**Cordless tracked pool cleaner: product brief**

**Who needs it**
- We supply finished cleaners to a large pool-equipment group, which sells them to private pool owners. It reopens our price every year.
- Owners want the floor and walls cleaned without a cable or hose, and a filter they can empty by hand.

**What it must do**
- Clean pools of up to 100 m² and 2.5 m deep: the floor, and the walls up to the waterline.
- Run 2 hours on a charge, from the group's 22.2 V lithium cells, drawing 55 W.
- Filter at least 10 m³ of water an hour.
- Hold 3 litres of debris, or 1 kg of wet dirt. Emptying needs no tools.
- Stand a 250 N pull, upward and forward, when it is lifted out full of water.

**Size and mass**
- At most 480 mm long, 510 mm wide and 310 mm high, for the group's carton.
- At most 9 kg dry.

**Environment**
- Chlorinated water, summer sun, sand and leaves.
- IP68 for everything electrical.

**Must fit**
- The group's contactless charger. Its receiver is a disc 44 mm across and 9 mm high, for 25.2 V and 1.5 A. It must lie within 10 mm of the head that the owner sets on the outside.

**Volume and cost**
- 20,000 a year.
- Works cost of 210 euros at most, with room to give way in later price rounds.

**Who makes it**
- A plastics moulder with a hand assembly line.
- No mould may need more than four side slides.
- Assembly staff have screwdrivers and simple bench fixtures, and do no fitting or adjusting.

**Service**
- A dealer changes wearing parts and clears the pump with a screwdriver.

# The design

## What the pool asks for

A 100 m² pool of 8 x 12.5 m has about 102 m² of wall, so 202 m² in all. At 10.4 m/min with a 300 mm brush, two hours sweep 10.4 x 120 x 0.3 = 374 m², or 1.8 passes.

Three load cases size the robot:
- **On the wall:** it must be nearly weightless. As drawn it weighs about 4.5 N flooded; the aim is 3.5 N.
- **At a jam:** a motor pushes with all that its driver allows.
- **At the pool's edge:** 250 N on the handle.

## Fitting basket, motors and battery into 480 mm

| Question | Chosen | Alternative, and why it loses |
|---|---|---|
| Basket | Upright, 250 x 82 mm in plan, about 3.7 litres | Flat, 250 x 150 x 100: 68 mm longer, so the robot grows from 424 to 492 mm |
| Track motors | 62 mm behind the front axle, through gears | On the axle: motor and brush need 43 + 18 = 61 mm between axes. The brush would stand 27 mm ahead of the tracks and meet the wall first |
| Brush drive | Gear in the right sprocket | Own motor: a third gear motor, driver and shaft seal, against the cost aim |
| Sealing | One box for three motors and the board | Three housings, each with its own lid seal and cable entry |
| Water outlet | Louvres in both flanks | Straight up: see below |

From front to rear stand the brush, motor box, basket and battery.

## Staying on the wall

An outlet on top would send 12.6 m³/h through the impeller's 3,600 mm² at 0.97 m/s: 3.5 kg/s x 0.97 = 3.4 N toward the wall and nothing forward. Friction must then carry all 4.5 N, a coefficient of 1.3.

The flank louvres lean 55 degrees, and vanes in them throw the water up and aft. The reaction splits as sin 55 to cos 55, about 3 N toward the wall and 2 N forward. Friction then carries 2.5 N, a coefficient of 0.83. Both thrusts are estimates.

Two foam floats of 0.51 litres each, with the air in the sealed cases, take up most of what the robot would otherwise weigh under water. The shells are vented near their tops so that they flood.

## Tracks and brush from one gear train

The pinion has 17 teeth, the transfer gear 26 and the ring gear inside the sprocket 68, all of module 1.5. That is 4 to 1. At 22.2 V the 110 rpm motor turns at 102 rpm and the sprocket at 25. A 26-tooth brush gear in the same ring turns 2.6 times as fast, and the same way. The fin tips then move at 0.30 m/s against 0.17 m/s of travel, and sweep dirt rearward to the inlet.

| Drive | Needs (estimated) | Has |
|---|---|---|
| Right sprocket | 2.0 N m: 1.0 brush, 1.0 track | 1.5 x 4 x 0.9 = 5.4 N m |
| Left sprocket | 1.0 N m | 5.4 N m |
| Brush | 0.4 N m | 5.4 / 2.6 = 2.1 N m |
| Impeller | 0.10 N m | 0.11 N m |

The drivers' current limit holds the motors to 1.5 N m. The structure at that torque:
- **Pinion teeth:** 1.5 / 0.01275 = 118 N. Over 12 mm, with a form factor of 0.3, that is 22 MPa in acetal.
- **Drive shaft:** 126 N on the pinion acts 26 mm beyond the start of the 11 mm seal land, which gives 25 MPa there. The 6801 bearing sees about 260 N.
- **Sprocket axle:** track pull and tooth force give 2.6 N m at the frame's boss, or 27 MPa in 10 mm of stainless steel.

The axles are fixed, and the track's own stretch gives it tension. It is moulded 941.4 mm long for a path of 947. At a modulus of 20 MPa, 0.6 per cent over 3 x 32 mm pulls with about 11 N. A ridge round each wheel runs between two staggered rows of cogs and guides the track.

## Moving and filtering the water

The impeller is 69 mm across with 30 mm of pitch. At 2,590 rpm without slip it would move 16.8 m³/h; with a quarter lost, 12.6. The 196 x 26 mm inlet then draws at about 0.7 m/s. A rubber flap shuts the inlet when the robot is lifted, so the dirt stays in. The long filter panels have ribs, because a clogged mesh takes the pump's full suction.

## Lifting it out full

The 250 N pull tips handle and nose forward. If the nose pivots on the body band's front edge and its screw posts take the forward pull, each of its two screws into the tub sees (200 x 143 + 150 x 10) / 68 / 2, or about 220 N. Over the 7.7 mm of full 3.5 mm thread behind the screw's point that is 2.6 MPa.

The handle is glass-filled PP for stiffness and the nose is ASA. A 0.3 per cent difference in shrinkage over the 326 mm between the feet is 1 mm, so sockets and screw holes are slots of 0.5 mm each way.

## Materials and processes

At 20,000 a year, moulds pay for themselves and machined metal does not, so of the pieces made here only shafts, axles and pins are metal.

| Pieces | Material | Process and what it asks |
|---|---|---|
| Outer shells, side frames, lid | ASA, for sun | Moulded, mostly 2.5 mm walls with draft; frames reamed |
| Tub, duct, hatch | ABS | Moulded |
| Handle, impeller, basket's bail | PP-GF30 | Moulded |
| Motor box and its lid | PC-ABS | Moulded |
| Seal housings, motor flanges | PBT-GF30 | Moulded; bearing seats bored |
| Battery case and lid | ABS V0 | Moulded; welded by the pack's supplier |
| Gears, wheels, hinge blocks | Acetal | Moulded; bores of sprockets, idlers and transfer gears reamed |
| Tracks; brush rings | TPU; TPE | Moulded |
| Baffle; brush core | TPE; ABS | Extruded, sawn |
| Basket, filter frames | PP | Moulded; frames onto polyester mesh |
| Lens and case of the control panel | PC | Moulded |
| Circuit boards | FR4 | Reflow soldered |
| Box seal, lid gasket | Silicone | Pressed |
| Flaps | EPDM | Die-cut |
| Floats | Closed-cell foam | Expanded in a mould |
| Axles, gear pins | 316 stainless | Headed, ground |
| Drive shafts; brush shaft | 316 stainless | Turned, ground; sawn hexagon bar |

Motors, battery pack, bearings, bushes, shaft seals, connectors, charging receiver and screws are bought.

## Keeping water out, and the leads

The box seal is a 2.5 mm cord in a 1.95 mm groove, squeezed by 22 per cent. Two-lip seals close the three shafts. Battery, charger and control panel plug into three M12 sockets, no two of which share both key and pole count. No cable crosses a moving joint. The receiver sits on the hatch under the deck, less than 9 mm below the charger's head.

## Building and opening it

1. Close the motor box on the bench, and screw it and the closed battery into the tub.
2. Fit the side frames with the brush between them, then hood, pinions, wheels, tracks and side covers.
3. Add band, floats, duct, impeller and hatch.
4. Add nose, handle, top frame, basket, lid, tail panels and deck.

Pressing the lid's tail tips it open for the basket. Four screws, two in the deck and two in the hatch, open the pump. One M3 screw in the pump shaft's end then frees the impeller, where a nut would need a spanner. It leaves 2.3 - 1.5 = 0.8 mm of steel beside the shaft's flat; M4 would leave 0.3. Tightened with 0.3 N m, it pulls with about 500 N, or 26 MPa in the 19 mm² of steel round its thread. The brush rings are split, so they change with the brush in place.

## Check against the brief

The release waits for a lower flooded weight, a check of the inlet flap's sag, a costing, a supplier who closes the battery, and for the buyer's answers on the cells and the spanner.

| Target | Verdict |
|---|---|
| 100 m², 2.5 m deep | 1.8 passes by area; real coverage to be tested |
| Walls to the waterline | Open: needs friction of 0.83, and handbooks give wet rubber about 0.5 to 0.7. Larger floats must bring the flooded weight down to 3.5 N, where 0.5 is enough; then to be tested |
| 2 h at 55 W, 22.2 V | 22.2 x 6.8 = 151 Wh against 110, with twelve cells of 3.4 Ah: lasts 2 h until 27 per cent is lost; draw to be tested. Cells of 2.6 Ah would give 115 Wh, enough only with a new pack. The larger ones cost more and charge an hour longer. Question to the buyer: does the group supply them? |
| 10 m³/h | 12.6 estimated; to be tested |
| 3 litres, 1 kg | Volume met: 3.7 litres. The 1 kg isn't shown: the inlet flap's sag between its bars has to be worked out |
| Emptying without tools | Met: a thumb opens the lid, and the basket lifts out by its bail |
| 250 N lift | Nose screws 2.6 MPa; handle and nose to be tested |
| 480 x 510 x 310 mm | Met: 424 x 458 x 276 |
| 9 kg | 8 kg estimated; to be weighed |
| IP68, chlorine, sun | To be tested |
| Receiver within 10 mm | Met: under 9 mm at the worst edge |
| At most four slides | Met: the basket needs four |
| Assembly with screwdrivers and simple fixtures | Missed: the three socket nuts, which the model keeps, need a spanner. Question to the buyer: may the line have one? The set screws are slotted, as others would need a hex key. The battery case needs an ultrasonic welder and its gland and valve a spanner, so the pack's supplier fits these and delivers the battery closed, at a price to be asked |
| Screwdriver service | Met: clearing the pump and changing the impeller, tracks and brush rings need no more. Shaft seals, bearings, bushes and transfer gears need a press, so their spares come ready pressed into a seal housing, a box lid with sockets, a wheel or a side frame with its axles, or onto a drive shaft. Screws hold all of these, but they make the spares dearer |
| 210 euros | Not costed; the shared brush drive, single motor box and moulded gears serve it. Pieces and assembly must be priced first, and with them the room for later price rounds |

Three more weak spots remain. The pump motor runs near its rating, on an estimate: its torque must be measured, and above 0.11 N m the impeller needs less pitch. The brush stops whenever the right track stops. And 84 thread-forming screws cost assembly time.

design.py (build123d, millimetres) builds the pieces and their assembly, and ends with product, the parts list, where each made piece names the folder of its shop programs. Its other words: bodies: what moves as one, the first standing still; joins: how the copies of a body hold; joints: a tree, each at 0 in the pose drawn; after: joints that move first; holds_by: the pair that keeps a setting, or hand, or load; stops: copies that meet at the end of a range; couples: gears, screws, belts and cables; followers: pushed along until they touch; rolls: how it runs on the floor; cables: drawn only; order: each copy with the way it comes from, and how far; show: about six seconds of the product at work; comes_out: pulls right out; along: threaded on before the wire is fixed; limbs: a latch, tab or flap that bends as part of its piece; yearly: how many are made in a year; spec: the ratings, loads, sizes and flows of such a product; drives: what moves each axis; tools: tool points with their payload. Part 1 of 4:

FILE: design.py
"""Cordless tracked pool cleaner. x runs across the robot, y rearward from the front axle, z up from the floor."""
import functools
import math

from build123d import *

ADD, CUT, KEEP = Mode.ADD, Mode.SUBTRACT, Mode.INTERSECT
UP, DOWN, RIGHT, LEFT, AFT, FORE = (0, 0, 1), (0, 0, -1), (1, 0, 0), (-1, 0, 0), (0, 1, 0), (0, -1, 0)
FROM_SIDE, FROM_FRONT = Plane.YZ, Plane.XZ  # outlines in (y, z) carried along +x, and in (x, z) carried along -y
SIDES = (1, -1)
FAR = 400  # beyond the robot, for cutting tools

# Mouldings
WALL, THIN, RIB = 2.5, 2, 1.3
DRAFT, FINE, SHUT_OFF = 1, 0.6, 4  # degrees on walls; on bosses, ribs and teeth; where steel shuts on steel
LEAN = math.tan(math.radians(FINE))
CORNER_R, ROOT_R = WALL / 2, 0.6  # inside corners between walls, and at the roots of spokes
GAP, SEAM = 0.5, 0.2  # between shells; where the pump sucks behind them
SCREW, SMALL_SCREW = 3.5, 2.9  # thread-forming, stainless
BOSS, SMALL_BOSS, CLEAR, SMALL_CLEAR, HEAD_ROOM = 7, 6, 3.9, 3.2, 7.4
BOSS_L, PILOT_L, SMALL_PILOT_L, SOCKET = 13, 12, 9.2, 1.5

# Tracks
TRACK_X, TRACK_W = 184, 32
PITCH_R, IDLER_R = 65, 32.5  # pitch lines
TRACK_BASE, LUG_H, COG_H = 3, 3.5, 2.5
LUGS, SPROCKET_TEETH, IDLER_TEETH = 51, 44, 22  # two cogs inside to each lug, one on each edge in turn
GUIDE_W, GUIDE_PLAY = 3, 0.4  # a ridge round each wheel runs between the track's two rows of cogs
COG_W = (TRACK_W - GUIDE_W) / 2 - GUIDE_PLAY
TREAD = TRACK_BASE / 2 + LUG_H
WHEELBASE = 317
FRONT_AXLE, REAR_AXLE = (0, PITCH_R + TREAD), (WHEELBASE, IDLER_R + TREAD)
TAPER = math.atan((PITCH_R - IDLER_R) / WHEELBASE)
SPAN, TRACK_TURN = WHEELBASE / math.cos(TAPER), -math.degrees(TAPER)  # the line through both axles
TRACK_STRETCH = 1.4  # the loop is moulded so much short at each wheel, and is stretched over them for its tension
LOOP_RUN, LOOP_FRONT = WHEELBASE - 2 * TRACK_STRETCH, (TRACK_STRETCH, FRONT_AXLE[1])
LOOP_TAPER = math.atan((PITCH_R - IDLER_R) / LOOP_RUN)
LOOP_SPAN, LOOP_TURN = LOOP_RUN / math.cos(LOOP_TAPER), -math.degrees(LOOP_TAPER)
TRACK_LENGTH = 2 * LOOP_RUN + PITCH_R * (math.pi + 2 * LOOP_TAPER) + IDLER_R * (math.pi - 2 * LOOP_TAPER)
COG_PITCH = TRACK_LENGTH / (2 * LUGS)
WHEEL_X, WHEEL_W, HUB_L, HUB_D, WEB_Z, SPOKES = 185, 29, 26, 17.2, 13.5, 6
GUIDE_Z = TRACK_X + TRACK_W / 2 - WHEEL_X
AXLE_D, BUSH_D, AXLE_END, PIN_HEAD, PIN_HEAD_T, END_PLAY = 10, 12, 212.3, 14, 2, 0.2

# Gears: pinion, transfer gear, ring gear in the sprocket, brush gear; 4 to 1 from motor to track
MODULE, BACKLASH, GEAR_W = 1.5, 0.12, 12
RING_TEETH, GEAR_TEETH, PINION_TEETH = 68, 26, 17
TRAIN_ANGLE = -13
INNER_MESH, OUTER_MESH = MODULE * (RING_TEETH - GEAR_TEETH) / 2, MODULE * (GEAR_TEETH + PINION_TEETH) / 2
GEAR_X, TRANSFER_W, TRANSFER_HUB_L, BRUSH_GEAR_X, BRUSH_GEAR_W = 171, 26.5, 24, 185.5, 10.5


def from_axle(distance, degrees):
    return distance * math.cos(math.radians(degrees)), FRONT_AXLE[1] + distance * math.sin(math.radians(degrees))


TRANSFER_AXIS, MOTOR_AXIS = from_axle(INNER_MESH, TRAIN_ANGLE), from_axle(INNER_MESH + OUTER_MESH, TRAIN_ANGLE)

# Brush
BRUSH_R, FINGER_W, FINGERS, FIN_ROWS, FIN_T, SLIT = 43, 25, 12, 18, 1.5, 0.8
FIN_PRESS = 1  # the soft, radial fins sweep so far below the tracks; the floor bends their tips back by 5, with about 1 N a row
BRUSH_ANGLE = 180 + math.degrees(math.asin((FRONT_AXLE[1] - BRUSH_R + FIN_PRESS) / INNER_MESH))
BRUSH_AXIS = from_axle(INNER_MESH, BRUSH_ANGLE)
CORE_D, CORE_L, RING_BORE, RING_SPLIT, KEYS, KEY_W, KEY_H = 50, 304, 48.8, 1.6, 3, 7, 2  # the split rings are stretched round the core and hook into it
HEX, HEX_PLAY, JOURNAL, BRUSH_BUSH_D, BRUSH_END, BRUSH_PLAY = 8, 0.3, 14, 16, 191.5, 1  # end play on each side

# Side frames and side covers
TUB_X, FRAME_X, FRAME_TOP, FRAME_STEP = 156, 181.5, 91, -28
FRAME_R, FRAME_REAR_R, FIN_R, HOOD_FOOT = 63, 30.5, 59.5, 58
FRAME_SLOT = 0.6  # each way along y: the front studs locate a frame, and the rear ones lie in slots
FRAME_SCREWS = {(42, 25): 0, (100, 74): 0, (238, 24): FRAME_SLOT, (238, 64): FRAME_SLOT}
CLIPS, TOWER_X, CLIP_W, CLIP_SPAN, CLIP_T, BARB = (128, 200), 204, 12, 24, 1.5, 0.7
COVER_X, COVER_T, COVER_CROWN, COVER_R, COVER_REAR_R, RIDGE = 217.5, 2.4, 9, 65, 33, (34, 306)

# Skin. A plan is (z, fall along y, front y, half width, rear y, fullness)
MID_Y, EDGE_R = 115, 2.5
SEAM_Y, SEAM_LEAN = 78.5, 3  # the seam behind nose and handle: its y at the floor, and the degrees at which the moulds shut along it
BELT, SHELF, HANDLE_SOLE = (148.5, 0.1), (192, 0.43), (194.5, 0.46)  # sloping planes: z at y = 0, fall along y
FINGER_SOLE, FINGER_ROOM = (239.3, -0.3), [(120, 190), (50, 230)]  # the hollow under the middle of the handle
BAND_Z, BAND_WALL = 92, 3
BAND = [(BAND_Z, 0, -24, 170, 320, 4.4), (120, 0.05, -38, 178, 326, 4.4), (*BELT, -46.5, 186, 330, 4.4)]
NOSE = [BAND[-1], (215, 0, -26, 179, 323, 4.4)]
SHELL = [(*BELT, -79, 186, 330, 4.4), (290, 0, -48, 172, 315, 4.4)]
TAIL = [(152, 0.09, -80, 187.5, 331.5, 4.45), (180, 0.04, -72, 170, 320, 3.9), (201, 0, -68, 158, 315, 3.7), (217, 0, -68, 163, 315, 3.85), (240, 0, -66, 181, 323, 4.4)]
ROOF_Y = (-90, -10, 64, 140, 215, 280, 345)
ROOF = {0: (252, 261, 269, 275, 275, 270, 255), 70: (250, 258, 266, 272, 272, 267, 253), 120: (247, 253, 260, 266, 267, 262, 250),
        155: (243, 246, 250, 255, 256, 254, 245), 200: (232, 231, 230, 230, 231, 231, 229)}
COVE = [(75, 146, -0.6), (120, 145.5, 2.2), (170, 145, 3), (220, 142.5, 2.5), (275, 134, -0.6)]  # y, x of the shoulder, depth
DECK = {0: [(-8, 188), (-5, 220), (5, 245), (30, 261), (65, 268.5), (108, 273)], 70: [(-7, 186), (-4, 218), (7, 242), (32, 258), (66, 266), (108, 270)],
        120: [(-3, 182), (0, 213), (11, 237), (35, 252), (67, 260), (108, 264)], 155: [(2, 178), (5, 205), (15, 229), (38, 243), (68, 250), (108, 253)]}
HOOD = {0: [(-63.6, 50), (-61.5, 72), (-54.5, 94), (-36, 113), (-8, 123), (22, 124)], 110: [(-63.6, 50), (-61.5, 73), (-54.5, 96), (-36, 116), (-8, 126), (22, 126)],
        190: [(-63.8, 50), (-62, 76), (-54.5, 102), (-35, 123), (-7, 133), (22, 131)]}
HOOD_WINDOW_Z, HOOD_WINDOW_R, HOOD_REAR, HOOD_NOTCH = 71, 9, 8, (160, -8)
HOOD_SCREWS = [from_axle(53.5, 160), from_axle(53.5, 118)]
LID_X, LID_Y, LID_STEP, TONGUE_X, TONGUE_Y, TONGUE_GAP, LID_VENT_X = 143, 102, 196, 100, 294, 2, 110
VENT, HANDLE_VENT, DECK_VENT_X, CORNER_VENT = 3, (0, -51.5), 32, 6  # air leaves each shell at its top as the robot sinks
GRIP_Y, GRIP_R, ROOF_Z = -37, 55, 258  # inside of the handle; the height at which seams on top are given
HANDLE_SCREW, TOP_SCREW, TAIL_SCREW, DECK_SCREW = (163, 30), (161, 88), (155, 222), (123, 77)
TAIL_WINDOW, TAIL_R, TAIL_END = [(81, 232), (FAR, 240), (FAR, 119), (106, 145)], 12, 100
LOUVRE_FIELD = [(101, 228), (200, 229), (200, 150), (125, 150)]
LOUVRES, LOUVRE_PITCH, LOUVRE_W, LOUVRE_ANGLE, LAST_LOUVRE, LOUVRE_STEP = 6, 12.5, 6.5, 55, (127, 150), (142, 150)
VANE_X, VANE_PITCH, VANE_ANGLE, VANE_T = (164.5, 172.5), 13, 50, 1.2  # deep in the slots, they throw the jet up and aft
PAD_W, PAD_Y, PAD_L, PAD_Z, PAD_RISE, PAD_R = 64, 58, 72, 269, 3.5, 10
STRIP, STRIP_R = [(-87, 195), (87, 195), (76, 178), (-76, 178)], (1.5, 1.5, 5, 5)
RECESS, RECESS_R, RECESS_BEVEL = [(-98, 212), (98, 212), (81, 168), (-81, 168)], (0, 0, 12, 12), 40
PANEL_Y, PANEL_Z, PANEL_LEAN, PANEL_BOW, LENS_T = -33.2, 186.5, 9, 2000, 4
KEY, KEY_X, KEY_TRAVEL, KEY_FRONT, POWER_LAMP, LAMPS = (16, 12.5), 2, 6, -37, (-70, 186), [(x, 181.5) for x in (-58, -47, -36)]
CHIN_NOTCH = (11, 4)
NOSE_LUGS, NOSE_LUG_Y, NOSE_LUG_Z = (40, 105), -34, 148

# Chassis inside
FLOOR_Z, TUB_Y, TUB_FRONT_R, TUB_R, TUB_LIP = 15, (31, 298), 5.5, 45, 14
BAND_FLOOR, SEAT_Z = BAND_Z + BAND_WALL, 107  # SEAT_Z: top of the band's bosses
BAND_SLOT = 0.4  # each way along x, round the tub's two front bosses
BAND_OPENING = [(130, 19), (130, 31), (149, 31), (149, 110), (140, 110), (140, 243), (56, 243), (56, 200)]
NOSE_SCREW, BAND_SCREW, REAR_SCREW, BOX_FOOT = (142, 21), (60, 305), (40, 208), (141, 101)
INLET, INLET_Y, COLLAR_Z, BAFFLE_Y, BAFFLE_L, BAFFLE_T = (196, 26), 150, 32, 179, 280, 2.4
DRAIN_Y, DRAIN, DRAINS, DRAIN_FLAP, FLAP_T = 275, (44, 13), (-78, -26, 26, 78), (212, 29), 1.5
DRAIN_SCREWS = [(x, 288) for x in (-80, 0, 80)]
FLOAT, FLOAT_X, FLOAT_Y = (220, 34, 77), 80, (0, 251)  # flooded, the robot weighs about 4.5 N; the jet adds 3 N toward floor or wall, and 2 N forward

# Motor unit and battery
BOX_X, BOX_W, BOX_Z, BOX_WALL, BOX_FLANGE, BOX_RIM = 122, 56, (19, 106), 3, 4.2, (253, 79)
BOX_Y, BOX_TOP = MOTOR_AXIS[0], BOX_Z[1] + BOX_WALL
BOX_SCREWS = [(x, BOX_Y + s * (BOX_W / 2 + 7.5)) for x in (-108, -54, 0, 54, 108) for s in SIDES]
BOX_END_SCREWS, END_RIB_H = [(s * (BOX_X + 8), BOX_Y, BOX_Z[1] + PILOT_L) for s in SIDES], 7
CORD, GROOVE_W, GROOVE_H, O_RING = 2.5, 3.3, 1.95, 44
HOUSING_SCREWS = [(a * 21, b * 25) for a in SIDES for b in SIDES]
MOTOR_HOLE, MOTOR_PCD, MOTOR_BOSS, FLANGE_D, FLANGE_AF, FLANGE_T = 37, 28, 22, 41, 38, 3
HOUSING_L, HOUSING_D, BEARING_Z, BEARING_W, SEAL_D, SEAL_W = 37.5, 28, 22.5, 5, 22, 7
MOTOR_SHAFT_D, MOTOR_SHAFT_L, SHAFT_X, SHAFT_D, SEAL_LAND = 8, 20, 126, 12, 11
SET_SCREW_Z, PINION_SEAT, PINION_BORE, PINION_FLATS = 6, (167, 178), 10, (3.5, -3.5)
PUMP_Z, PUMP_D, PUMP_L, PUMP_SCREW_X, TURRET, TURRET_Z = 148, 42, 54, 28, (77, 52), 166
IMPELLER_Z, IMPELLER_R, IMPELLER_H, IMPELLER_HUB, BLADES, BLADE_PITCH, BLADE_ARC, BLADE_T, BLADE_EDGE = 185, 34.5, 16, 13, 4, 30, 70, 2.6, 0.8
IMPELLER_BORE, IMPELLER_FLAT, IMPELLER_THREAD_L, IMPELLER_WASHER_T, SHIM_T, GATE_LUG_R, GATE_LUG_W = 6, 2.3, 8, 0.8, 1, 8, 3
THROAT_R, GUARD_Z, GUARD_BARS, GUARD_RINGS, DUCT_FLOOR, DUCT_TOP = 36, (177, 183), 8, (27, 18), [(66, 202), (112, 147)], 231
DUCT_MOUTH, DUCT_SIDE, DUCT_RAMP, DUCT_COVER_X = 163, 129, (134, 150), 168
DUCT_PLAN = [(50, 15), (124, 70), (142, 70), (DUCT_MOUTH, 98), (DUCT_MOUTH, 200), (DUCT_SIDE, 200), (DUCT_SIDE, 106.5)]
DUCT_WELL, DUCT_FOOT, DUCT_SCREWS = (56, BOX_Y), (147, 118), [(76, 26), (152, 199)]
HATCH_R, HATCH_RIM, HATCH_Z, HATCH_SCREW_X = 35.5, 38, DUCT_TOP + WALL, 44
BOARD, BOARD_Z, BOARD_T = (176, 44), 79, 1.6
END_PLUG_Y, LEAD_PLUG_X, PUMP_PLUG_X = 12, 62, 32  # the board's sockets: battery and gear motors at its ends, charger and panel, pump
BOARD_HOLES = [(a * 46, b * 17) for a in SIDES for b in SIDES]
SOCKETS = {"Battery": (104, 45), "Charger": (77, -60), "Panel": (-77, -120)}  # M12 sockets in the lid: x, and the way in which the plug points
SOCKET_RING, SOCKET_GROOVE, CABLE_D = (16, 1.5), 1.15, 5
PACK, PACK_X, CELL_D = (134, 55.4, 41), -14, 18.4
CASE, CASE_Y, CASE_Z, CASE_SCREW_X, WELD_H = (170, 62), 234, (19, 66), 94, 0.5
CASE_GLAND, CASE_VALVE = (69, -12), (69, 12)

# Basket, lid hinge, charging receiver and control panel
BASIN_Z, BASIN_R, BASKET_OPENING, POCKET_Y, POCKET_Z, POCKET_R = DUCT_TOP + 2 * WALL + 1.5, 2, (255, 87), 222.3, 188, 62
BASKET, BASKET_R, BASKET_FLANGE, BASKET_Z, BASKET_DRAFT, CHIMNEY_Z = (250, 82), 8, (270, 90), (22, BASIN_Z + THIN), 0.8, 48
MESH_W, MESH_Z, MESH_T, MESH_CELLS = (216, 52), (58, 224), 0.3, (4, 1)
FLAP_SCREWS, FLAP_Y = [(x, INLET_Y + 24) for x in (-80, 0, 80)], (INLET_Y - 20, INLET_Y + 29)
INLET_BAR_X, INLET_BAR_T, INLET_BAR_H = INLET[0] / 6, 1.6, 10  # two bars part the basket's inlet in three
BAIL_H, BAIL_R, BAIL_BAR, BAIL_T, BAIL_X, PIVOT, PIVOT_L, HINGE_PIN_L = 8, 47.3, 6, 4, 130, 4, 8, 12
BAIL_Z, EAR_X = BASKET_Z[1] + BAIL_H / 2, (BAIL_X - 4, BAIL_X - 0.4)
COLLAR, COLLAR_R, COLLAR_T, COLLAR_LIFT, LIP_PRESS = (240, 72), 3, 1.2, 3, 0.4  # under the lid; its gasket lies on the basket's rim
HINGE_Y, HINGE_Z, KNUCKLE, LUG_W, LID_OPEN, THUMB = 230, 256.5, (69.5, 73), 8, 100, (279, 26, 0.8)  # THUMB: y, width and depth of the dish
LUG_X, LUG_FOOT, LUG_FOOT_W, LUG_SEAT = KNUCKLE[1] + 0.2, -18, 10, BASIN_Z + 8
DECK_SEAT, SKIRT_Z, SKIRT_T, CATCH_Z, LATCH_W, LATCH_TOP = 249.5, BASIN_Z + 0.1, 2.3, 253, 10, 271.5
RECEIVER_D, RECEIVER_Z, RECEIVER_SCREW_X = 44, (253, 262), 28
HANDLE_SEAT, HANDLE_LUG, NOSE_WELL, NOSE_VENT = 174, (137, 52, 181), 9, (0, -25)
HANDLE_SLOT, HANDLE_WELL = 0.5, 7.8  # each way along x, at sockets and screws, as handle and nose shrink unequally; room for the heads
PANEL_CASE, PANEL_CASE_Y, PANEL_CASE_Z, PANEL_WALL = (156, 20), (-26.4, -14.4), 183.5, 1.6
PANEL_BOARD, PANEL_BOARD_Y, PANEL_SCREW, PANEL_SEAT, PANEL_LEAD_X = (152, 16.4), -20, (86, -17), 184.5, -20


def tan(degrees):
    return math.tan(math.radians(degrees))


def both(x, *rest):
    """A place and its twin on the other side."""
    return [(x, *rest), (-x, *rest)]


def pair(solid):
    return [solid, solid.mirror(Plane.YZ)]


def block(x0, x1, y0, y1, z0, z1):
    return Solid.make_box(x1 - x0, y1 - y0, z1 - z0, Plane((x0, y0, z0)))


def turned(profile, at=(0, 0, 0), way=UP, radii=None):
    """A body of revolution from (radius, height) corners, which may be rounded, standing at a point along a direction."""
    section = FROM_FRONT * outline(profile, r=radii) if radii else Face(Wire.make_polygon([(r, 0, h) for r, h in profile]))
    return Solid.revolve(section, 360, Axis.Z).moved(Plane(origin=at, z_dir=way).location)


def rod(at, way, length, d, d_end=None):
    return turned([(0, 0), (d / 2, 0), ((d_end or d) / 2, length), (0, length)], at, way)


def post(tip, way, length, d=BOSS):
    """A drafted boss or core pin, from its tip toward its root."""
    return rod(tip, way, length, d, d + 2 * LEAN * length)


def oblong(body, at, along, play):
    """A round hole or boss through a point, drawn out sideways by a play each way."""
    if not play:
        return body
    middle, shift = Plane(origin=at, z_dir=along), Vector(along) * play
    end = body.split(middle).translate(shift)
    return end + [Solid.extrude(end.faces().filter_by(middle)[0], shift * -2), end.mirror(middle)]


def pilot(mouth, way, depth=PILOT_L, screw=SCREW):
    """The cored hole for a thread-forming screw, with its lead-in."""
    r = 0.4 * screw + 0.03
    return turned([(0, 0), (r + 0.3, 0), (r, 0.5), (r - depth * LEAN, depth), (0, depth)], mouth, way)


def well(seat, height, bore=HEAD_ROOM, socket=SOCKET, way=UP):
    """The outside of a screw well that stands on a boss, over which its socket locates it."""
    return post(Vector(seat) - Vector(way) * socket, way, height + socket, bore + 2 * THIN)


def well_hole(seat, height, bore=HEAD_ROOM, socket=SOCKET, way=UP):
    mouth = [(0, -socket), (BOSS / 2 + 0.5, -socket), (BOSS / 2 + 0.1, 0)] if socket else [(0, 0)]
    return turned([*mouth, (CLEAR / 2, 0), (CLEAR / 2, WALL), (bore / 2, WALL), (bore / 2 + height * LEAN, height), (0, height)], seat, way)


def tower(top, height, bore=9):
    """A hollow column with a screw boss on top."""
    r = bore / 2 + THIN
    return turned([(0, 0), (BOSS / 2, 0), (BOSS / 2 + BOSS_L * LEAN, BOSS_L - 1), (r, BOSS_L - 1), (r + (height - BOSS_L) * LEAN, height), (0, height)], top, DOWN)


def tower_hole(top, height, bore=9, grow=0):
    return post((*top[:2], top[2] - BOSS_L - 1 + grow), DOWN, height - BOSS_L - 1 + grow, bore + 2 * grow)


def rounded_at(solid, way, r=CORNER_R):
    """A body whose farthest face along a direction has round edges."""
    return solid.fillet(r, solid.faces().sort_by(Axis((0, 0, 0), way))[-1].edges())


def blunted(body, where):
    """A body whose sharp edges are rounded, where their bounding boxes meet a condition."""
    solid = body.solid()

    def sharp(edge):
        normals = [face.normal_at(edge @ 0.5) for face in solid.faces() if edge in face.edges()]
        return normals[0].get_angle(normals[-1]) > 20

    return solid.fillet(CORNER_R, [edge for edge in solid.edges() if where(edge.bounding_box()) and sharp(edge)])


def gate_land(shell, depth):
    """What is taken off a shell's foremost edge to leave a flat for the gate"""
    return block(-FAR, FAR, -FAR, shell.bounding_box().min.Y + depth, 0, FAR)


def under(plane, lift=0):
    """All that lies under a sloping plane."""
    z, fall = plane
    return prism([(-FAR / 2, z + lift + FAR / 2 * fall), (FAR, z + lift - FAR * fall), (FAR, -FAR), (-FAR / 2, -FAR)], -FAR, FAR, on=FROM_SIDE)


def outline(corners, grow=0, r=0):
    """A flat face through corners, grown outward, with corners of one radius or each its own."""
    area = sum(a[0] * b[1] - b[0] * a[1] for a, b in zip(corners, [*corners[1:], corners[0]]))
    moved, radii, edges = [], [], []
    for k, here in enumerate(corners):
        a, b = (Vector(here) - Vector(corners[k - 1])).normalized(), (Vector(corners[(k + 1) % len(corners)]) - Vector(here)).normalized()
        out = (a + b).cross(Vector(0, 0, math.copysign(1, area))) / (1 + a.dot(b))
        radius = r[k] if isinstance(r, (list, tuple)) else r
        radius = max(radius + math.copysign(1, a.cross(b).Z * area) * grow, 0.3) if radius else 0
        corner, half = Vector(here) + out * grow, math.radians(a.get_angle(b)) / 2
        reach = radius * math.tan(half)
        moved.append((corner - a * reach, corner + (b - a).normalized() * radius * (1 / math.cos(half) - 1), corner + b * reach))
        radii.append(radius)
    for k, (arc, radius) in enumerate(zip(moved, radii)):
        edges += [Edge.make_three_point_arc(*arc)] if radius else []
        edges.append(Edge.make_line(arc[2], moved[(k + 1) % len(moved)][0]))
    return Face(Wire(edges))


def rectangle(w, h, x=0, y=0):
    return [(x - w / 2, y - h / 2), (x + w / 2, y - h / 2), (x + w / 2, y + h / 2), (x - w / 2, y + h / 2)]


def symmetric(right_half):
    return [*right_half, *[(-x, y) for x, y in right_half[::-1]]]


def prism(corners, start, end, r=0, grow=0, draft=0, on=Plane.XY, true_at=None):
    """An outline carried from start to end along a plane's normal. It narrows toward the end by the draft, and has its given size at the start or at true_at."""
    grow += 0 if true_at is None else abs(true_at - start) * tan(draft)
    first = on.offset(start) * outline(corners, grow, r)
    if not draft:
        return Solid.extrude(first, on.z_dir * (end - start))
    last = on.offset(end) * outline(corners, grow - abs(end - start) * tan(draft), r)
    return Solid.make_loft([first.outer_wire(), last.outer_wire()], ruled=True)


def rib(a, b, root, tip, thick=RIB, on=Plane.XY):
    """A drafted rib between two points, thick at its tip."""
    across = (Vector(b) - Vector(a)).normalized().cross(Vector(0, 0, thick / 2))
    corners = [(p.X, p.Y) for p in (Vector(a) + across, Vector(b) + across, Vector(b) - across, Vector(a) - across)]
    return prism(corners, tip, root, draft=-FINE, on=on)


def plan(z, fall, front, half, rear, fullness, inset=0):
    """The body's outline seen from above: a superellipse about MID_Y, on a plane that falls rearward."""
    points = []
    for degrees in range(-90, 91, 10):
        c, s = math.cos(math.radians(degrees)), math.sin(math.radians(degrees))
        deep, reach = rear - MID_Y if s > 0 else MID_Y - front, (abs(c) ** fullness + abs(s) ** fullness) ** (-1 / fullness)
        normal = Vector(abs(c) ** (fullness - 1) / half, math.copysign(abs(s) ** (fullness - 1), s) / deep).normalized()
        y = MID_Y + deep * reach * s - inset * normal.Y
        points.append(Vector(half * reach * c - inset * normal.X, y, z - fall * y))
    steps, first, last = list(range(len(points))), Vector(points[1].X, 0, 0), Vector(-points[-2].X, 0, 0)
    right = Edge.make_spline(points, [first, last], parameters=steps, scale=False)
    left = Edge.make_spline([Vector(-p.X, p.Y, p.Z) for p in points[::-1]], [last, first], parameters=steps, scale=False)
    return Wire([right, left])


def hull(rows, inset=0, below=0, above=0):
    """A body lofted through plans; its first plan may be moved down and its last up."""
    shifts = [-below, *[0] * (len(rows) - 2), above]
    return Solid.make_loft([plan(row[0] + shift, *row[1:], inset) for row, shift in zip(rows, shifts)], ruled=len(rows) == 2)


def bonnet(rows, base, inset=0):
    """A body lofted across the robot through side profiles {x: [(y, z), ...]}, closed down to a base."""
    wires = []
    for x in sorted({s * x for x in rows for s in SIDES}):
        points = [Vector(x, y, z) for y, z in rows[abs(x)]]
        steps = list(range(len(points)))
        curve = Edge.make_spline(points, parameters=steps)
        points = [p + curve.tangent_at(p).cross(Vector(inset, 0, 0)) for p in points]
        corners = [points[-1], Vector(x, points[-1].Y, base), Vector(x, points[0].Y, base), points[0]]
        wires.append(Wire([Edge.make_spline(points, parameters=steps), *[Edge.make_line(a, b) for a, b in zip(corners, corners[1:])]]))
    return Solid.make_loft(wires)


def gear_wire(teeth, z, grow, ring):
    """Involute teeth, one on +x; for a ring gear, the shape of its tooth gaps."""
    r, pressure = MODULE * teeth / 2, math.radians(20)
    base, thick = r * math.cos(pressure), math.pi * MODULE / 2 + (BACKLASH if ring else -BACKLASH)
    low, high = r - MODULE * (0.95 if ring else 1.25) + grow, r + MODULE * (1.25 if ring else 1) + grow

    def half(radius):
        roll = math.acos(min(base / radius, 1))
        return thick / 2 / r + grow / base + math.tan(pressure) - pressure - math.tan(roll) + roll

    def at(radius, angle):
        return Vector(radius * math.cos(angle), radius * math.sin(angle), z)

    foot, top, step, edges = low + (0.03 if ring else 0.4), high - (0.15 if ring else 0.02), 2 * math.pi / teeth, []
    radii = [foot + (top - foot) * k / 5 for k in range(6)]
    for middle in (k * step for k in range(teeth)):
        rising, falling = ([at(radius, middle + s * half(radius)) for radius in radii[::-s]] for s in (-1, 1))
        edges += [Edge.make_spline(rising), Edge.make_three_point_arc(rising[-1], at(high, middle), falling[0]), Edge.make_spline(falling)]
        edges.append(Edge.make_three_point_arc(falling[-1], at(low, middle + step / 2), at(foot, middle + step - half(foot))))
    return Wire(edges)


def gear(teeth, root, tip, ring=False):
    """Teeth from z = root, where they are full size, drafted toward z = tip."""
    fall = abs(tip - root) * LEAN
    return Solid.make_loft([gear_wire(teeth, root, 0, ring), gear_wire(teeth, tip, fall if ring else -fall, ring)], ruled=True)


def on_axis(side, x, axis, turn=0):
    """The place of a round piece whose own z points outboard and whose own x is turned up from +y."""
    return Plane((side * x, *axis), (0, math.cos(math.radians(turn)), math.sin(math.radians(turn))), (side, 0, 0)).location


def stand(at, way=UP):
    return Plane(origin=at, z_dir=way).location


# ---- Tracks, wheels and gears

def track_point(s, out=0):
    """The place at the length s along the pitch line from the track's nose, and out from that line."""
    front, rear, top = PITCH_R * (math.pi + 2 * LOOP_TAPER), IDLER_R * (math.pi - 2 * LOOP_TAPER), math.pi / 2 - LOOP_TAPER
    s = (s + front / 2) % TRACK_LENGTH
    if s < front + LOOP_RUN:
        centre, r, angle, run = 0, PITCH_R, top + min(s, front) / PITCH_R, max(s - front, 0)
    else:
        s -= front + LOOP_RUN
        centre, r, angle, run = LOOP_SPAN, IDLER_R, min(s, rear) / IDLER_R - top, max(s - rear, 0)
    return centre + (r + out) * math.cos(angle) - run * math.sin(angle), (r + out) * math.sin(angle) + run * math.cos(angle)


def two_circles(front_r, rear_r, grow=0, front=0, rear=SPAN):
    """The face inside a taut line round both axles; the front axle is the origin and the rear one lies on +x."""
    a, b, front_r, rear_r = Vector(front, 0), Vector(rear, 0), front_r + grow, rear_r + grow
    angle = math.degrees(math.acos((front_r - rear_r) / (rear - front)))
    along, up, down = (Vector(RIGHT).rotate(Axis.Z, turn) for turn in (0, angle, -angle))
    return Face(Wire([Edge.make_three_point_arc(a + up * front_r, a - along * front_r, a + down * front_r), Edge.make_line(a + down * front_r, b + down * rear_r),
                      Edge.make_three_point_arc(b + down * rear_r, b + along * rear_r, b + up * rear_r), Edge.make_line(b + up * rear_r, a + up * front_r)]))


def track_ribs(start, out, foot, tip):
    """Sections of the lugs or of one row of cogs, evenly along the track."""
    spots = [start + k * TRACK_LENGTH / LUGS for k in range(LUGS)]
    return [Face(Wire.make_polygon([track_point(s + along, high) for along, high in ((-foot, 0), (-tip, out), (tip, out), (foot, 0))][::1 if out < 0 else -1])) for s in spots]


COG = (-TRACK_BASE / 2 - COG_H, 2.9, 1.5)  # tip from the pitch line; half widths there and at the tip


def make_track():
    with BuildPart() as track:
        with BuildSketch():
            add(two_circles(PITCH_R, IDLER_R, TRACK_BASE / 2, rear=LOOP_SPAN))
            add(two_circles(PITCH_R, IDLER_R, -TRACK_BASE / 2, rear=LOOP_SPAN), mode=CUT)
            add(track_ribs(COG_PITCH, TREAD, 3, 1.6))
        extrude(amount=TRACK_W, dir=UP)
        for start, z in ((0, 0), (COG_PITCH, TRACK_W - COG_W)):
            with BuildSketch(Plane.XY.offset(z)):
                add(track_ribs(start, *COG))
            extrude(amount=COG_W, dir=UP)
    return track.part


def wheel_teeth(pitch_r, teeth):
    """The rim's outside on both sides of the guide ridge, with a gap for a cog on +x."""
    tip, root, corners = pitch_r - TRACK_BASE / 2, pitch_r - TRACK_BASE / 2 - COG_H - 0.2, []
    for k in range(teeth):
        for radius, along in ((tip, -3), (root, -2), (root, 2), (tip, 3)):
            angle = 2 * math.pi * k / teeth + along / pitch_r
            corners.append((radius * math.cos(angle), radius * math.sin(angle)))
    return [prism(corners, GUIDE_Z + s * GUIDE_W / 2, end, draft=FINE) for s, end in ((-1, 0), (1, WHEEL_W))]


def rim_inside(pitch_r):
    return pitch_r - TRACK_BASE / 2 - COG_H - 2


def ring_room(inner, outer, floor, mouth, r=CORNER_R):
    """A ring-shaped room between two walls, with round corners at its floor."""
    lean = abs(mouth - floor) * tan(DRAFT)
    return turned([(inner + lean, floor), (outer - lean, floor), (outer, mouth), (inner, mouth)], radii=(r, r, 0, 0))


def wheel_body(pitch_r, teeth, inboard):
    """Toothed rim, web, spokes and hub, with its inboard rooms cut. The ridge round its middle guides the track both ways; the bore is reamed for two flanged bushes."""
    bore, r = BUSH_D / 2, rim_inside(pitch_r)
    with BuildPart() as room:
        add([ring_room(HUB_D / 2, r, WEB_Z + WALL, WHEEL_W), turned([(0, 0), (bore + 0.4, 0), (bore, 0.4), (bore, HUB_L - 0.4), (bore + 0.4, HUB_L), (r - 1, HUB_L), (r - 1, WHEEL_W), (0, WHEEL_W)])])
        with PolarLocations(0, SPOKES):
            add(rib((HUB_D / 2 - 1, 0), (r + 0.5, 0), WEB_Z, HUB_L - 3, 1.6), mode=CUT)
        fillet(room.edges(Select.NEW).filter_by(lambda edge: edge.center().Z < HUB_L - 4), ROOT_R)
    with BuildPart() as wheel:
        add([*wheel_teeth(pitch_r, teeth), rod((0, 0, GUIDE_Z - GUIDE_W / 2), UP, GUIDE_W, 2 * pitch_r - TRACK_BASE)])
        add([room.part, *inboard], mode=CUT, clean=False)
    return wheel.part


def make_sprocket():
    ring_r = MODULE * (RING_TEETH / 2 + 1.25)
    inboard = [gear(RING_TEETH, WEB_Z, 0, ring=True) - rod((0, 0, 0), UP, WEB_Z, ring_r) + ring_room(HUB_D / 2, ring_r - 5, WEB_Z, 0), ring_room(ring_r + 2.2, rim_inside(PITCH_R), WEB_Z, 0)]
    with BuildPart() as sprocket:
        add(wheel_body(PITCH_R, SPROCKET_TEETH, inboard), clean=False)
        with BuildSketch(Plane.XY.offset(WEB_Z)):
            Circle(ring_r - 7)
            Circle(HUB_D, mode=CUT)
            with PolarLocations(PITCH_R / 2, SPOKES):
                Rectangle(PITCH_R, 10, mode=CUT)
            fillet(vertices(), 3)
        extrude(amount=WALL, mode=CUT, clean=False)
    return sprocket.part


def make_idler():
    with BuildPart() as idler:
        add(wheel_body(IDLER_R, IDLER_TEETH, [ring_room(HUB_D / 2, rim_inside(IDLER_R), WEB_Z, 0)]), clean=False)
        with PolarLocations(IDLER_R / 2 + 2, SPOKES, 180 / SPOKES):
            Cylinder(4, 2 * WHEEL_W, mode=CUT)
    return idler.part


def gear_room(teeth, hub_d, floor, mouth, r=0):
    """The ring-shaped room between a gear's hub and its rim."""
    return ring_room(hub_d / 2, MODULE * (teeth / 2 - 1.25) - 2.2, floor, mouth, r)


TRANSFER_BORE = AXLE_D + 0.1


def make_transfer_gear():
    middle, r = TRANSFER_W / 2, TRANSFER_BORE / 2
    with BuildPart() as wheel:  # one half meshes with the pinion, the other with the ring gear
        add([gear(GEAR_TEETH, middle, 0), gear(GEAR_TEETH, middle, TRANSFER_W)], clean=False)
        bore = turned([(0, 0), (r + 0.4, 0), (r, 0.4), (r, TRANSFER_HUB_L), (10, TRANSFER_HUB_L), (10, TRANSFER_W), (0, TRANSFER_W)])
        add([gear_room(GEAR_TEETH, 15, middle - WALL / 2, 0, CORNER_R), gear_room(GEAR_TEETH, 15, middle + WALL / 2, TRANSFER_W, CORNER_R), bore], mode=CUT)
    return wheel.part


def d_bore(d, flats, start, end):
    """A cored bore with a flat at each x given; it widens from the end toward the start."""
    return post((0, 0, end), DOWN, end - start, d) - [prism(rectangle(d, 2 * d, x + math.copysign(d / 2, x), 0), end, start, draft=FINE) for x in flats]


PINION_HUB, PINION_FACE = PINION_SEAT[0] - GEAR_X, PINION_SEAT[1] - GEAR_X + 0.2


def make_pinion():
    hub_d, web = PINION_BORE + 2 * THIN, PINION_FACE - WALL
    with BuildPart() as pinion:
        add([gear(PINION_TEETH, 0, GEAR_W), post((0, 0, PINION_HUB), UP, -PINION_HUB, hub_d)])
        add([gear_room(PINION_TEETH, hub_d - 2 * PINION_HUB * LEAN, web, 0), post((0, 0, PINION_FACE), UP, GEAR_W, 17)], mode=CUT)  # the second sinks the screw's head
        with PolarLocations(0, 4, 45):  # these back the corners of the flats
            add(rib((hub_d / 2 - 0.5, 0), (hub_d / 2 + WALL, 0), web + 0.5, 0, THIN))
        add(d_bore(PINION_BORE, PINION_FLATS, PINION_HUB, PINION_FACE), mode=CUT)
    return pinion.part


BRUSH_FACE, JOURNAL_L = BRUSH_END - BRUSH_GEAR_X, BRUSH_GEAR_X - CORE_L / 2 - GAP


def brush_journal():
    """The sleeve on the brush's hexagon shaft that runs in the frame's bush and keeps the core in its place."""
    r = JOURNAL / 2 - 0.08
    return turned([(0, -JOURNAL_L), (r - 0.6, -JOURNAL_L), (r - JOURNAL_L * LEAN, 0.5 - JOURNAL_L), (r, 0), (0, 0)])


def brush_socket():
    r = HEX / math.sqrt(3)
    corners = [(r * math.cos(k * math.pi / 3), r * math.sin(k * math.pi / 3)) for k in range(6)]
    return [prism(corners, BRUSH_FACE, -1, grow=-0.03, draft=-FINE), post((0, 0, -1), DOWN, JOURNAL_L - 1, 9.6)]


def make_brush_gear():
    with BuildPart() as wheel:
        add([gear(GEAR_TEETH, 0, BRUSH_GEAR_W), brush_journal()])
        add([gear_room(GEAR_TEETH, JOURNAL, WALL, BRUSH_GEAR_W), post((0, 0, BRUSH_FACE), UP, GEAR_W, 20), *brush_socket()], mode=CUT)
    return wheel.part


BRUSH_COLLAR = 22


def make_brush_hub():
    with BuildPart() as hub:  # the undriven end
        add([brush_journal(), rod((0, 0, 0), UP, WALL, BRUSH_COLLAR), post((0, 0, BRUSH_FACE), DOWN, BRUSH_FACE - WALL, JOURNAL)])
        add(brush_socket(), mode=CUT)
    return hub.part


def dovetail(grow=0):
    """The section of a key on +x that hooks a ring into the core."""
    r, half = CORE_D / 2, KEY_W / 2
    return outline([(x, y) for y, x in symmetric([(half + BARB, r - KEY_H), (half, r - 0.9), (half, r + 1)])], grow)


def make_brush_ring():
    hub_r, tip = CORE_D / 2 + THIN, BRUSH_R - FIN_T / 2
    with BuildPart() as ring:  # 50 Shore A
        with BuildSketch():
            Circle(hub_r)
            Circle(RING_BORE / 2, mode=CUT)
            with PolarLocations(0, KEYS):
                add(dovetail())
            with Locations((CORE_D / 2, 0)):
                Rectangle(4 * KEY_H, RING_SPLIT, mode=CUT)  # a worn ring is changed with the brush in place
        extrude(amount=FINGER_W)
        with BuildSketch(Plane.XY.offset(SLIT / 2)):
            with PolarLocations(0, FIN_ROWS, 180 / FIN_ROWS):
                SlotCenterPoint(((hub_r + tip) / 2 - 0.25, 0), (tip, 0), FIN_T)
        extrude(amount=FINGER_W - SLIT)
    return ring.part


@functools.cache
def brush_core_section():
    with BuildSketch() as section:
        Circle(CORE_D / 2)
        Circle(CORE_D / 2 - THIN, mode=CUT)
        Circle(HEX / 2 + WALL)
        with PolarLocations(CORE_D / 4 + 2, KEYS):
            Rectangle(CORE_D / 2 - 6, 1.6)
        with PolarLocations(CORE_D / 2 - 2.5, KEYS):
            Rectangle(2.6, KEY_W + 2 * WALL)
        with PolarLocations(0, KEYS):
            add(dovetail(0.1), mode=CUT)
        RegularPolygon((HEX + HEX_PLAY) / 2, 6, major_radius=False, mode=CUT)  # slides onto the shaft
    return section.sketch


def make_brush_core():
    with BuildPart() as core:
        extrude(brush_core_section(), amount=CORE_L / 2, both=True)
    return core.part


END_THREAD, END_DRILL = 9, 12.5  # M4 in the ends of shafts and axles


def tapped_end(z, way):
    point = 1.65 * tan(31)
    return turned([(0, 0), (2, 0), (2, END_THREAD), (1.65, END_THREAD), (1.65, END_DRILL - point), (0, END_DRILL)], (0, 0, z), way)


def make_brush_shaft():
    with BuildPart() as shaft:
        with BuildSketch():
            RegularPolygon(HEX / 2, 6, major_radius=False)
        extrude(amount=BRUSH_END, both=True)
        add([tapped_end(BRUSH_END, DOWN), tapped_end(-BRUSH_END, UP)], mode=CUT)
    return shaft.part


JOURNAL_R, PRESS_R = AXLE_D / 2 - 0.025, AXLE_D / 2 + 0.04  # ground to run in bushes and gear; knurled and pressed into the frame
AXLE_BOSS_X, PIN_BOSS_X = WHEEL_X - 1 - END_PLAY, GEAR_X - END_PLAY
AXLE_L, AXLE_SEAT = AXLE_END - TUB_X - PIN_HEAD_T, AXLE_BOSS_X - TUB_X - PIN_HEAD_T
AXLE = [(PRESS_R, 0), (PRESS_R, AXLE_SEAT - 1), (JOURNAL_R, AXLE_SEAT), (JOURNAL_R, AXLE_L - 0.5), (JOURNAL_R - 0.5, AXLE_L)]
GEAR_PIN_L, GEAR_PIN_RUN = 38, TRANSFER_HUB_L + 2 * END_PLAY
GEAR_PIN = [(JOURNAL_R, 0), (JOURNAL_R, GEAR_PIN_RUN), (PRESS_R, GEAR_PIN_RUN + 0.5), (PRESS_R, GEAR_PIN_L - 0.8), (PRESS_R - 0.5, GEAR_PIN_L)]


def headed(shank):
    """The section of a pin with a flat head; z = 0 is the head's underside."""
    return [(0, -PIN_HEAD_T), (PIN_HEAD / 2, -PIN_HEAD_T), (PIN_HEAD / 2, 0), *shank, (0, shank[-1][1])]


def make_axle():
    with BuildPart() as axle:
        with BuildSketch(Plane.XZ):
            Polygon(*headed(AXLE), align=None)
        revolve(axis=Axis.Z)
        add(tapped_end(AXLE_L, DOWN), mode=CUT)
    return axle.part


def make_gear_pin():
    with BuildPart() as pin:
        with BuildSketch(Plane.XZ):
            Polygon(*headed(GEAR_PIN), align=None)
        revolve(axis=Axis.Z)
    return pin.part


SHAFT_L, SHAFT_SEAT, SHAFT_SHOULDER = PINION_SEAT[1] - SHAFT_X, PINION_SEAT[0] - SHAFT_X, BOX_X + BEARING_Z - SHAFT_X
SHAFT_HUB, SHAFT_HUB_L, SHAFT_BORE_L, SHAFT_PILOT = 18, 12, BOX_X + MOTOR_SHAFT_L - SHAFT_X, 6
SHAFT = [(SHAFT_HUB / 2 - 0.5, 0), (SHAFT_HUB / 2, 0.5), (SHAFT_HUB / 2, SHAFT_HUB_L), (7, SHAFT_HUB_L), (7, SHAFT_SHOULDER),
         (SHAFT_D / 2, SHAFT_SHOULDER), (SHAFT_D / 2, SHAFT_SHOULDER + BEARING_W), (SEAL_LAND / 2, SHAFT_SHOULDER + BEARING_W + 1.5), (SEAL_LAND / 2, SHAFT_SEAT - 2),  # 6801 bearing, which passes clear over the land of the 11 x 22 seal
         (PINION_BORE / 2, SHAFT_SEAT), (PINION_BORE / 2, SHAFT_L - 0.5), (PINION_BORE / 2 - 0.5, SHAFT_L)]


def make_drive_shaft():
    bore, pilot_r = MOTOR_SHAFT_D / 2, SHAFT_PILOT / 2
    with BuildPart() as shaft:  # the gear motor's 8 mm shaft bottoms in its bore
        with BuildSketch(Plane.XZ):
            Polygon((0, 0), *SHAFT, (0, SHAFT_L), align=None)
        revolve(axis=Axis.Z)
        add(turned([(0, 0), (bore + 0.3, 0), (bore, 0.3), (bore, SHAFT_BORE_L), (pilot_r, SHAFT_BORE_L), (pilot_r, SHAFT_BORE_L + 0.5), (0, SHAFT_BORE_L + 0.5 + pilot_r * tan(20))]), mode=CUT)
        add([tapped_end(SHAFT_L, DOWN), rod((0, 0, SET_SCREW_Z), RIGHT, SHAFT_HUB, 4), *pair(block(PINION_FLATS[0], SHAFT_D, -SHAFT_D, SHAFT_D, SHAFT_SEAT, SHAFT_L))], mode=CUT)
    return shaft.part


def motor_holes(play=0.2):
    """The centring bore and the bolt circle that the gear motors and the pump motor share."""
    with BuildSketch() as holes:
        Circle((MOTOR_BOSS + play) / 2)
        with PolarLocations(MOTOR_PCD / 2, 4, 45):
            Circle(1.65)
    return holes.sketch


def make_motor_flange():
    with BuildPart() as flange:
        with BuildSketch():
            Circle(FLANGE_D / 2)
            Rectangle(FLANGE_D + 1, FLANGE_AF, mode=KEEP)
            add(motor_holes(), mode=CUT)
        extrude(amount=FLANGE_T)
    return flange.part


HOUSING_R, HOUSING_FOOT, SEAL_Z = 27.2, 4, HOUSING_L - SEAL_W - 0.4
BEARING_SEAT, BEARING_FLOAT = 21.02, 0.8  # bored after moulding; the 6801 bearing floats in it, as the gear motor locates the shaft
SEAT_MOUTH, SEAT_FLOOR = BEARING_Z - BEARING_FLOAT, BEARING_Z + BEARING_W + BEARING_FLOAT


def make_seal_housing():
    groove, nose, seal, bearing = (O_RING + CORD) / 2, HOUSING_D / 2, SEAL_D / 2, BEARING_SEAT / 2
    with BuildPart() as housing:
        with BuildSketch(Plane.XZ):
            Polygon((17.6, 0), (groove - GROOVE_W / 2, 0), (groove - GROOVE_W / 2, GROOVE_H), (groove + GROOVE_W / 2, GROOVE_H), (groove + GROOVE_W / 2, 0), (HOUSING_R, 0), (HOUSING_R - 0.1, HOUSING_FOOT),
                    (22.5, HOUSING_FOOT), (20.2, 6), (20.1, 9), (nose + 1.3, 9), (nose + 0.3, 10), (nose, HOUSING_L - 0.6), (nose - 0.6, HOUSING_L),
                    (seal + 0.5, HOUSING_L), (seal, HOUSING_L - 0.5), (seal - 0.07, SEAL_Z), (9.3, SEAL_Z), (9.3, SEAT_FLOOR),  # 11 x 22 x 7 seal
                    (bearing, SEAT_FLOOR), (bearing, SEAT_MOUTH), (bearing + 0.3, SEAT_MOUTH - 1), (11, 6.5), (17.5, 6.5), align=None)
        revolve(axis=Axis.Z)
        with BuildSketch():
            Circle(FLANGE_D / 2 + 0.1)
            Rectangle(FLANGE_D + 1, FLANGE_AF + 0.2, mode=KEEP)
        extrude(amount=FLANGE_T, mode=CUT)
        add([post((*at, BOSS_L + WALL), DOWN, BOSS_L + WALL, HEAD_ROOM + 2 * THIN) for at in HOUSING_SCREWS])
        add([rib((0.6 * x, 0.6 * y), (0.9 * x, 0.9 * y), HOUSING_FOOT - 0.5, 8.5, WALL) for x, y in HOUSING_SCREWS])
        add([hole for at in HOUSING_SCREWS for hole in (post((*at, BOSS_L), DOWN, BOSS_L, BOSS + 0.3), rod((*at, BOSS_L), UP, WALL, CLEAR))], mode=CUT)
    return housing.part


# ---- Side frames and side covers

def beside(x):
    """The track's own plane at x, on the right."""
    return on_axis(1, x, FRONT_AXLE, TRACK_TURN)


def frame_tray(inset=0, past=0):
    """The side frame's tray, open outboard; its front is the round housing under the hood."""
    floor, mouth = TUB_X + inset, FRAME_X + past
    ends = [beside(x) * two_circles(FRAME_R, FRAME_REAR_R, (x - FRAME_X) * tan(DRAFT) - inset).outer_wire() for x in (floor, mouth)]
    step = [(-FAR, 0), (FAR, 0), (FAR, FRAME_TOP), (FRAME_STEP, FRAME_TOP), (FRAME_STEP, HOOD_FOOT - GAP), (-FAR, HOOD_FOOT - GAP)]
    return Solid.make_loft(ends, ruled=True) & prism(step, mouth + 1, floor - 1, 0, -inset, DRAFT, FROM_SIDE, FRAME_X)


def clip_tower(along, inset=0, past=0):
    return beside(0) * prism(rectangle(CLIP_W + 10, CLIP_SPAN + 10, along), TOWER_X - inset, TUB_X + 1 - past, 3, -inset, -DRAFT)


FRAME_BORES = [(FRONT_AXLE, AXLE_D, TUB_X + PIN_HEAD_T, AXLE_BOSS_X), (REAR_AXLE, AXLE_D, TUB_X + PIN_HEAD_T, AXLE_BOSS_X),
               (TRANSFER_AXIS, AXLE_D, TUB_X, PIN_BOSS_X), (BRUSH_AXIS, BRUSH_BUSH_D, TUB_X, BRUSH_GEAR_X - 1 - BRUSH_PLAY)]  # axis, reamed size, from x, to x

@functools.cache
def make_right_frame():
    floor = TUB_X + 1
    with BuildPart() as frame:
        with BuildSketch(FROM_SIDE.offset(FRAME_X - WALL)):
            with Locations(FRONT_AXLE):
                Circle(FIN_R)
            add(outline([(-FAR, HOOD_FOOT - 2), (HOOD_REAR, HOOD_FOOT - 2), (HOOD_REAR, FAR), (-FAR, FAR)]), mode=KEEP)
            with Locations(*HOOD_SCREWS):
                Circle(CLEAR / 2, mode=CUT)
        extrude(amount=WALL)
        add(frame_tray())
        add(frame_tray(WALL, 1), mode=CUT)
        add([post((end, *axis), LEFT, end - floor, d + 5.6) for axis, d, _, end in FRAME_BORES] + [post((TUB_X + PIN_HEAD_T + WALL, *axis), LEFT, PIN_HEAD_T + WALL - 1, PIN_HEAD + 5) for axis in (FRONT_AXLE, REAR_AXLE)]
            + [oblong(post((TUB_X + BOSS_L + WALL, *at), LEFT, BOSS_L + WALL - 1, HEAD_ROOM + 2 * THIN), (0, *at), AFT, play) for at, play in FRAME_SCREWS.items()] + [clip_tower(along) for along in CLIPS])
        fillet(frame.edges().filter_by_position(Axis.X, TUB_X + WALL - 0.01, TUB_X + WALL + 0.01), CORNER_R)
        (_, front_z), (rear_y, rear_z), top = FRONT_AXLE, REAR_AXLE, GEAR_X - 1
        ribs = [((0, front_z + 6), (0, FRAME_TOP - 1.5)), ((-6, front_z), (FRAME_STEP + 1.5, front_z)), (from_axle(6, TRAIN_ANGLE), from_axle(INNER_MESH - 6, TRAIN_ANGLE)), ((4, front_z - 5), (22, 8.5)),
                ((85, 8.5), (85, FRAME_TOP - 1.5)), ((164, 8.5), (164, FRAME_TOP - 1.5)), ((rear_y - 6, rear_z), (209.5, 46)), ((rear_y, rear_z - 6), (rear_y, 8.5)), ((rear_y, rear_z + 6), (rear_y, 2 * rear_z - 8.5))]
        pin_y, pin_z = TRANSFER_AXIS  # four ribs brace the gear pin against the tooth forces
        ribs += [*[((pin_y + y, pin_z + 5), (pin_y + y, FRAME_TOP - 1.5)) for y in (-4, 4)], ((pin_y - 4, pin_z - 5), (30, 8.5)), ((pin_y + 4, pin_z - 5), (41, 29.5))]
        add([rib(a, b, floor, top, 1.6, FROM_SIDE) for a, b in ribs])
        add([rod((TUB_X, *axis), RIGHT, FAR, d) for axis, d, _, _ in FRAME_BORES] + [rod((TUB_X, *axis), RIGHT, PIN_HEAD_T, PIN_HEAD + 0.6) for axis in (FRONT_AXLE, REAR_AXLE)]
            + [rod((end, *axis), LEFT, 0.4, d + 0.8, d) for axis, d, _, end in FRAME_BORES] + [rod((TUB_X, *MOTOR_AXIS), RIGHT, WALL, HOUSING_D + 0.4)]
            + [oblong(hole, (0, *at), AFT, play) for at, play in FRAME_SCREWS.items() for hole in (post((TUB_X + BOSS_L, *at), LEFT, BOSS_L, BOSS + 0.3), rod((TUB_X + BOSS_L, *at), RIGHT, WALL, CLEAR))]
            + [hole for along in CLIPS for hole in (clip_tower(along, WALL, 2), beside(0) * prism(rectangle(CLIP_W + 0.8, CLIP_SPAN, along), TOWER_X - WALL, TOWER_X))], mode=CUT)
    return frame.part


def make_left_frame():
    with BuildPart() as frame:
        add(mirror(make_right_frame(), Plane.YZ, mode=Mode.PRIVATE))
    return frame.part


CLIP_STOP = TOWER_X - COVER_X
CLIP_CATCH, CLIP_RAMP = CLIP_STOP - WALL, 0.5  # the 60 degree ramp holds about 50 N and lets the cover be prised off


def cover_roof(z, grow=0):
    """Two low cones joined by two facets that meet in the ridge."""
    return Solid.make_loft([Pos(0, 0, z) * two_circles(COVER_R, COVER_REAR_R, grow).outer_wire(), Pos(0, 0, z + COVER_CROWN) * two_circles(0.6, 0.4, 0, *RIDGE).outer_wire()], ruled=True)


def cover_clip(along, side):
    face, hook = CLIP_SPAN / 2 - 0.15, CLIP_SPAN / 2 + BARB
    back, tip, top = face - CLIP_T, CLIP_CATCH - 4, COVER_CROWN
    profile = [(back, tip), (face - 0.6, tip), (hook, CLIP_CATCH - CLIP_RAMP - 0.6), (hook, CLIP_CATCH - CLIP_RAMP), (face, CLIP_CATCH), (face, -1.5), (hook + 0.05, -0.6), (hook + 0.2, top), (back - 0.35, top)]
    return prism([(side * y, z) for y, z in profile], along - CLIP_W, along + CLIP_W, on=FROM_SIDE) & prism(rectangle(CLIP_W, 2 * CLIP_SPAN, along), tip - 1, top + 1, draft=-FINE)


def make_side_cover():
    with BuildPart() as cover:  # one moulding serves both sides
        extrude(two_circles(COVER_R, COVER_REAR_R), amount=COVER_T, dir=UP)
        add(cover_roof(COVER_T))
        add(cover_roof(0, -1.5), mode=CUT)
        add([cover_clip(along, side) for along in CLIPS for side in SIDES] + [rib((along - CLIP_W + 2, 0), (along + CLIP_W - 2, 0), COVER_CROWN + 1, CLIP_STOP) for along in CLIPS])
    return cover.part


# ---- Chassis tub, body band and hood

def tub_body(inset=0, past=0):
    corners = [(-TUB_X, TUB_Y[0]), (TUB_X, TUB_Y[0]), (TUB_X, TUB_Y[1]), (-TUB_X, TUB_Y[1])]
    return prism(corners, BAND_Z + past, FLOOR_Z + inset, (TUB_FRONT_R, TUB_FRONT_R, TUB_R, TUB_R), -inset, FINE, true_at=BAND_Z)


def inlet(grow, top):
    return prism(rectangle(*INLET, 0, INLET_Y), FLOOR_Z - 1 if grow < WALL else FLOOR_Z + 1, top, 6, grow, DRAFT, true_at=FLOOR_Z + 1)


TUB_TOWERS = [*both(*BOX_FOOT, BOX_Z[1] - BOX_FLANGE), *both(CASE_SCREW_X, CASE_Y, CASE_Z[1])]
NOSE_SEAT = BAND_FLOOR + SOCKET


def make_tub():
    floor, rim = FLOOR_Z + WALL, BAND_Z - WALL
    studs = [((s * (TUB_X + BOSS_L), y, z), (-s, 0, 0)) for y, z in FRAME_SCREWS for s in SIDES]
    with BuildPart() as tub:
        with BuildSketch(Plane.XY.offset(rim)):
            add(outline([(-TUB_X + 6, TUB_LIP), (TUB_X - 6, TUB_LIP), (TUB_X - 6, TUB_Y[0] + 1), (-TUB_X + 6, TUB_Y[0] + 1)], r=(4, 4, 0, 0)))
            with Locations(*both(BAND_SCREW[0], BAND_SCREW[1] - 3)):
                RectangleRounded(16, 18, 4)
        extrude(amount=WALL)
        add([rounded_at(tub_body(), DOWN, CORNER_R + WALL), *[post(tip, way, BOSS_L + 1.5) for tip, way in studs]])
        add(tub_body(WALL, 1), mode=CUT)
        add([inlet(WALL, COLLAR_Z), *[tower(top, top[2] - FLOOR_Z - 1) for top in TUB_TOWERS]])
        fillet(tub.edges().filter_by_position(Axis.Z, floor - 0.01, floor + 0.01), CORNER_R)
        ears = [*both(*NOSE_SCREW), *both(*BAND_SCREW)]
        add([*[post((*at, BAND_Z - BOSS_L), UP, BOSS_L - 1) for at in ears],
             *[post(at, DOWN, NOSE_SEAT - BAND_Z + 1) for at in both(*NOSE_SCREW, NOSE_SEAT)], *[post((*at, floor + 8.5), DOWN, 9.5, SMALL_BOSS) for at in DRAIN_SCREWS],
             *[prism([(y, BAND_Z - BOSS_L + 1), (TUB_Y[0] + 1.5, BAND_Z - 2 * BOSS_L), (TUB_Y[0] + 1.5, rim + 1), (y, rim + 1)], x - 2, x + 2, on=FROM_SIDE) & rib((x, 0), (x, FAR), rim + 1, BAND_Z - 2 * BOSS_L, 1.6)
               for x, y in both(*NOSE_SCREW)],  # these gussets take the handle's pull
             *[rib((-TUB_X + 2, y), (TUB_X - 2, y), floor - 1, z, 1.6) for y, z in ((BOX_Y - 15, BOX_Z[0]), (BOX_Y + 15, BOX_Z[0]), (INLET_Y - 30, BASKET_Z[0] - 1), (INLET_Y + 36, BASKET_Z[0] - 1))],
             *[rib((-CASE[0] / 2, CASE_Y + s * 18), (CASE[0] / 2, CASE_Y + s * 18), floor - 1, CASE_Z[0], 1.6) for s in SIDES]])
        notch = [(BOX_Y + s * (HOUSING_D / 2 + wide), z) for s, wide, z in ((-1, 2.5, BAND_Z + 1), (-1, 1, MOTOR_AXIS[1] - 15), (1, 1, MOTOR_AXIS[1] - 15), (1, 2.5, BAND_Z + 1))]
        add([inlet(0, COLLAR_Z + 1), *[tower_hole(top, top[2] - FLOOR_Z) for top in TUB_TOWERS], *pair(prism(notch, TUB_X - 5, TUB_X + 1, (0, 14, 14, 0), on=FROM_SIDE)),
             *[pilot(tip, way) for tip, way in studs], *[pilot(at, DOWN) for at in (*TUB_TOWERS, *both(*BAND_SCREW, BAND_Z))], *[pilot(at, DOWN, NOSE_SEAT - BAND_Z + PILOT_L - 1) for at in both(*NOSE_SCREW, NOSE_SEAT)],
             *[pilot((*at, FLOOR_Z), UP, SMALL_PILOT_L, SMALL_SCREW) for at in DRAIN_SCREWS], *[prism(rectangle(*DRAIN, x, DRAIN_Y), FLOOR_Z, floor, 5) for x in DRAINS],
             prism(rectangle(BAFFLE_L + 0.4, BAFFLE_T, 0, BAFFLE_Y), FLOOR_Z, floor)], mode=CUT)
    return tub.part
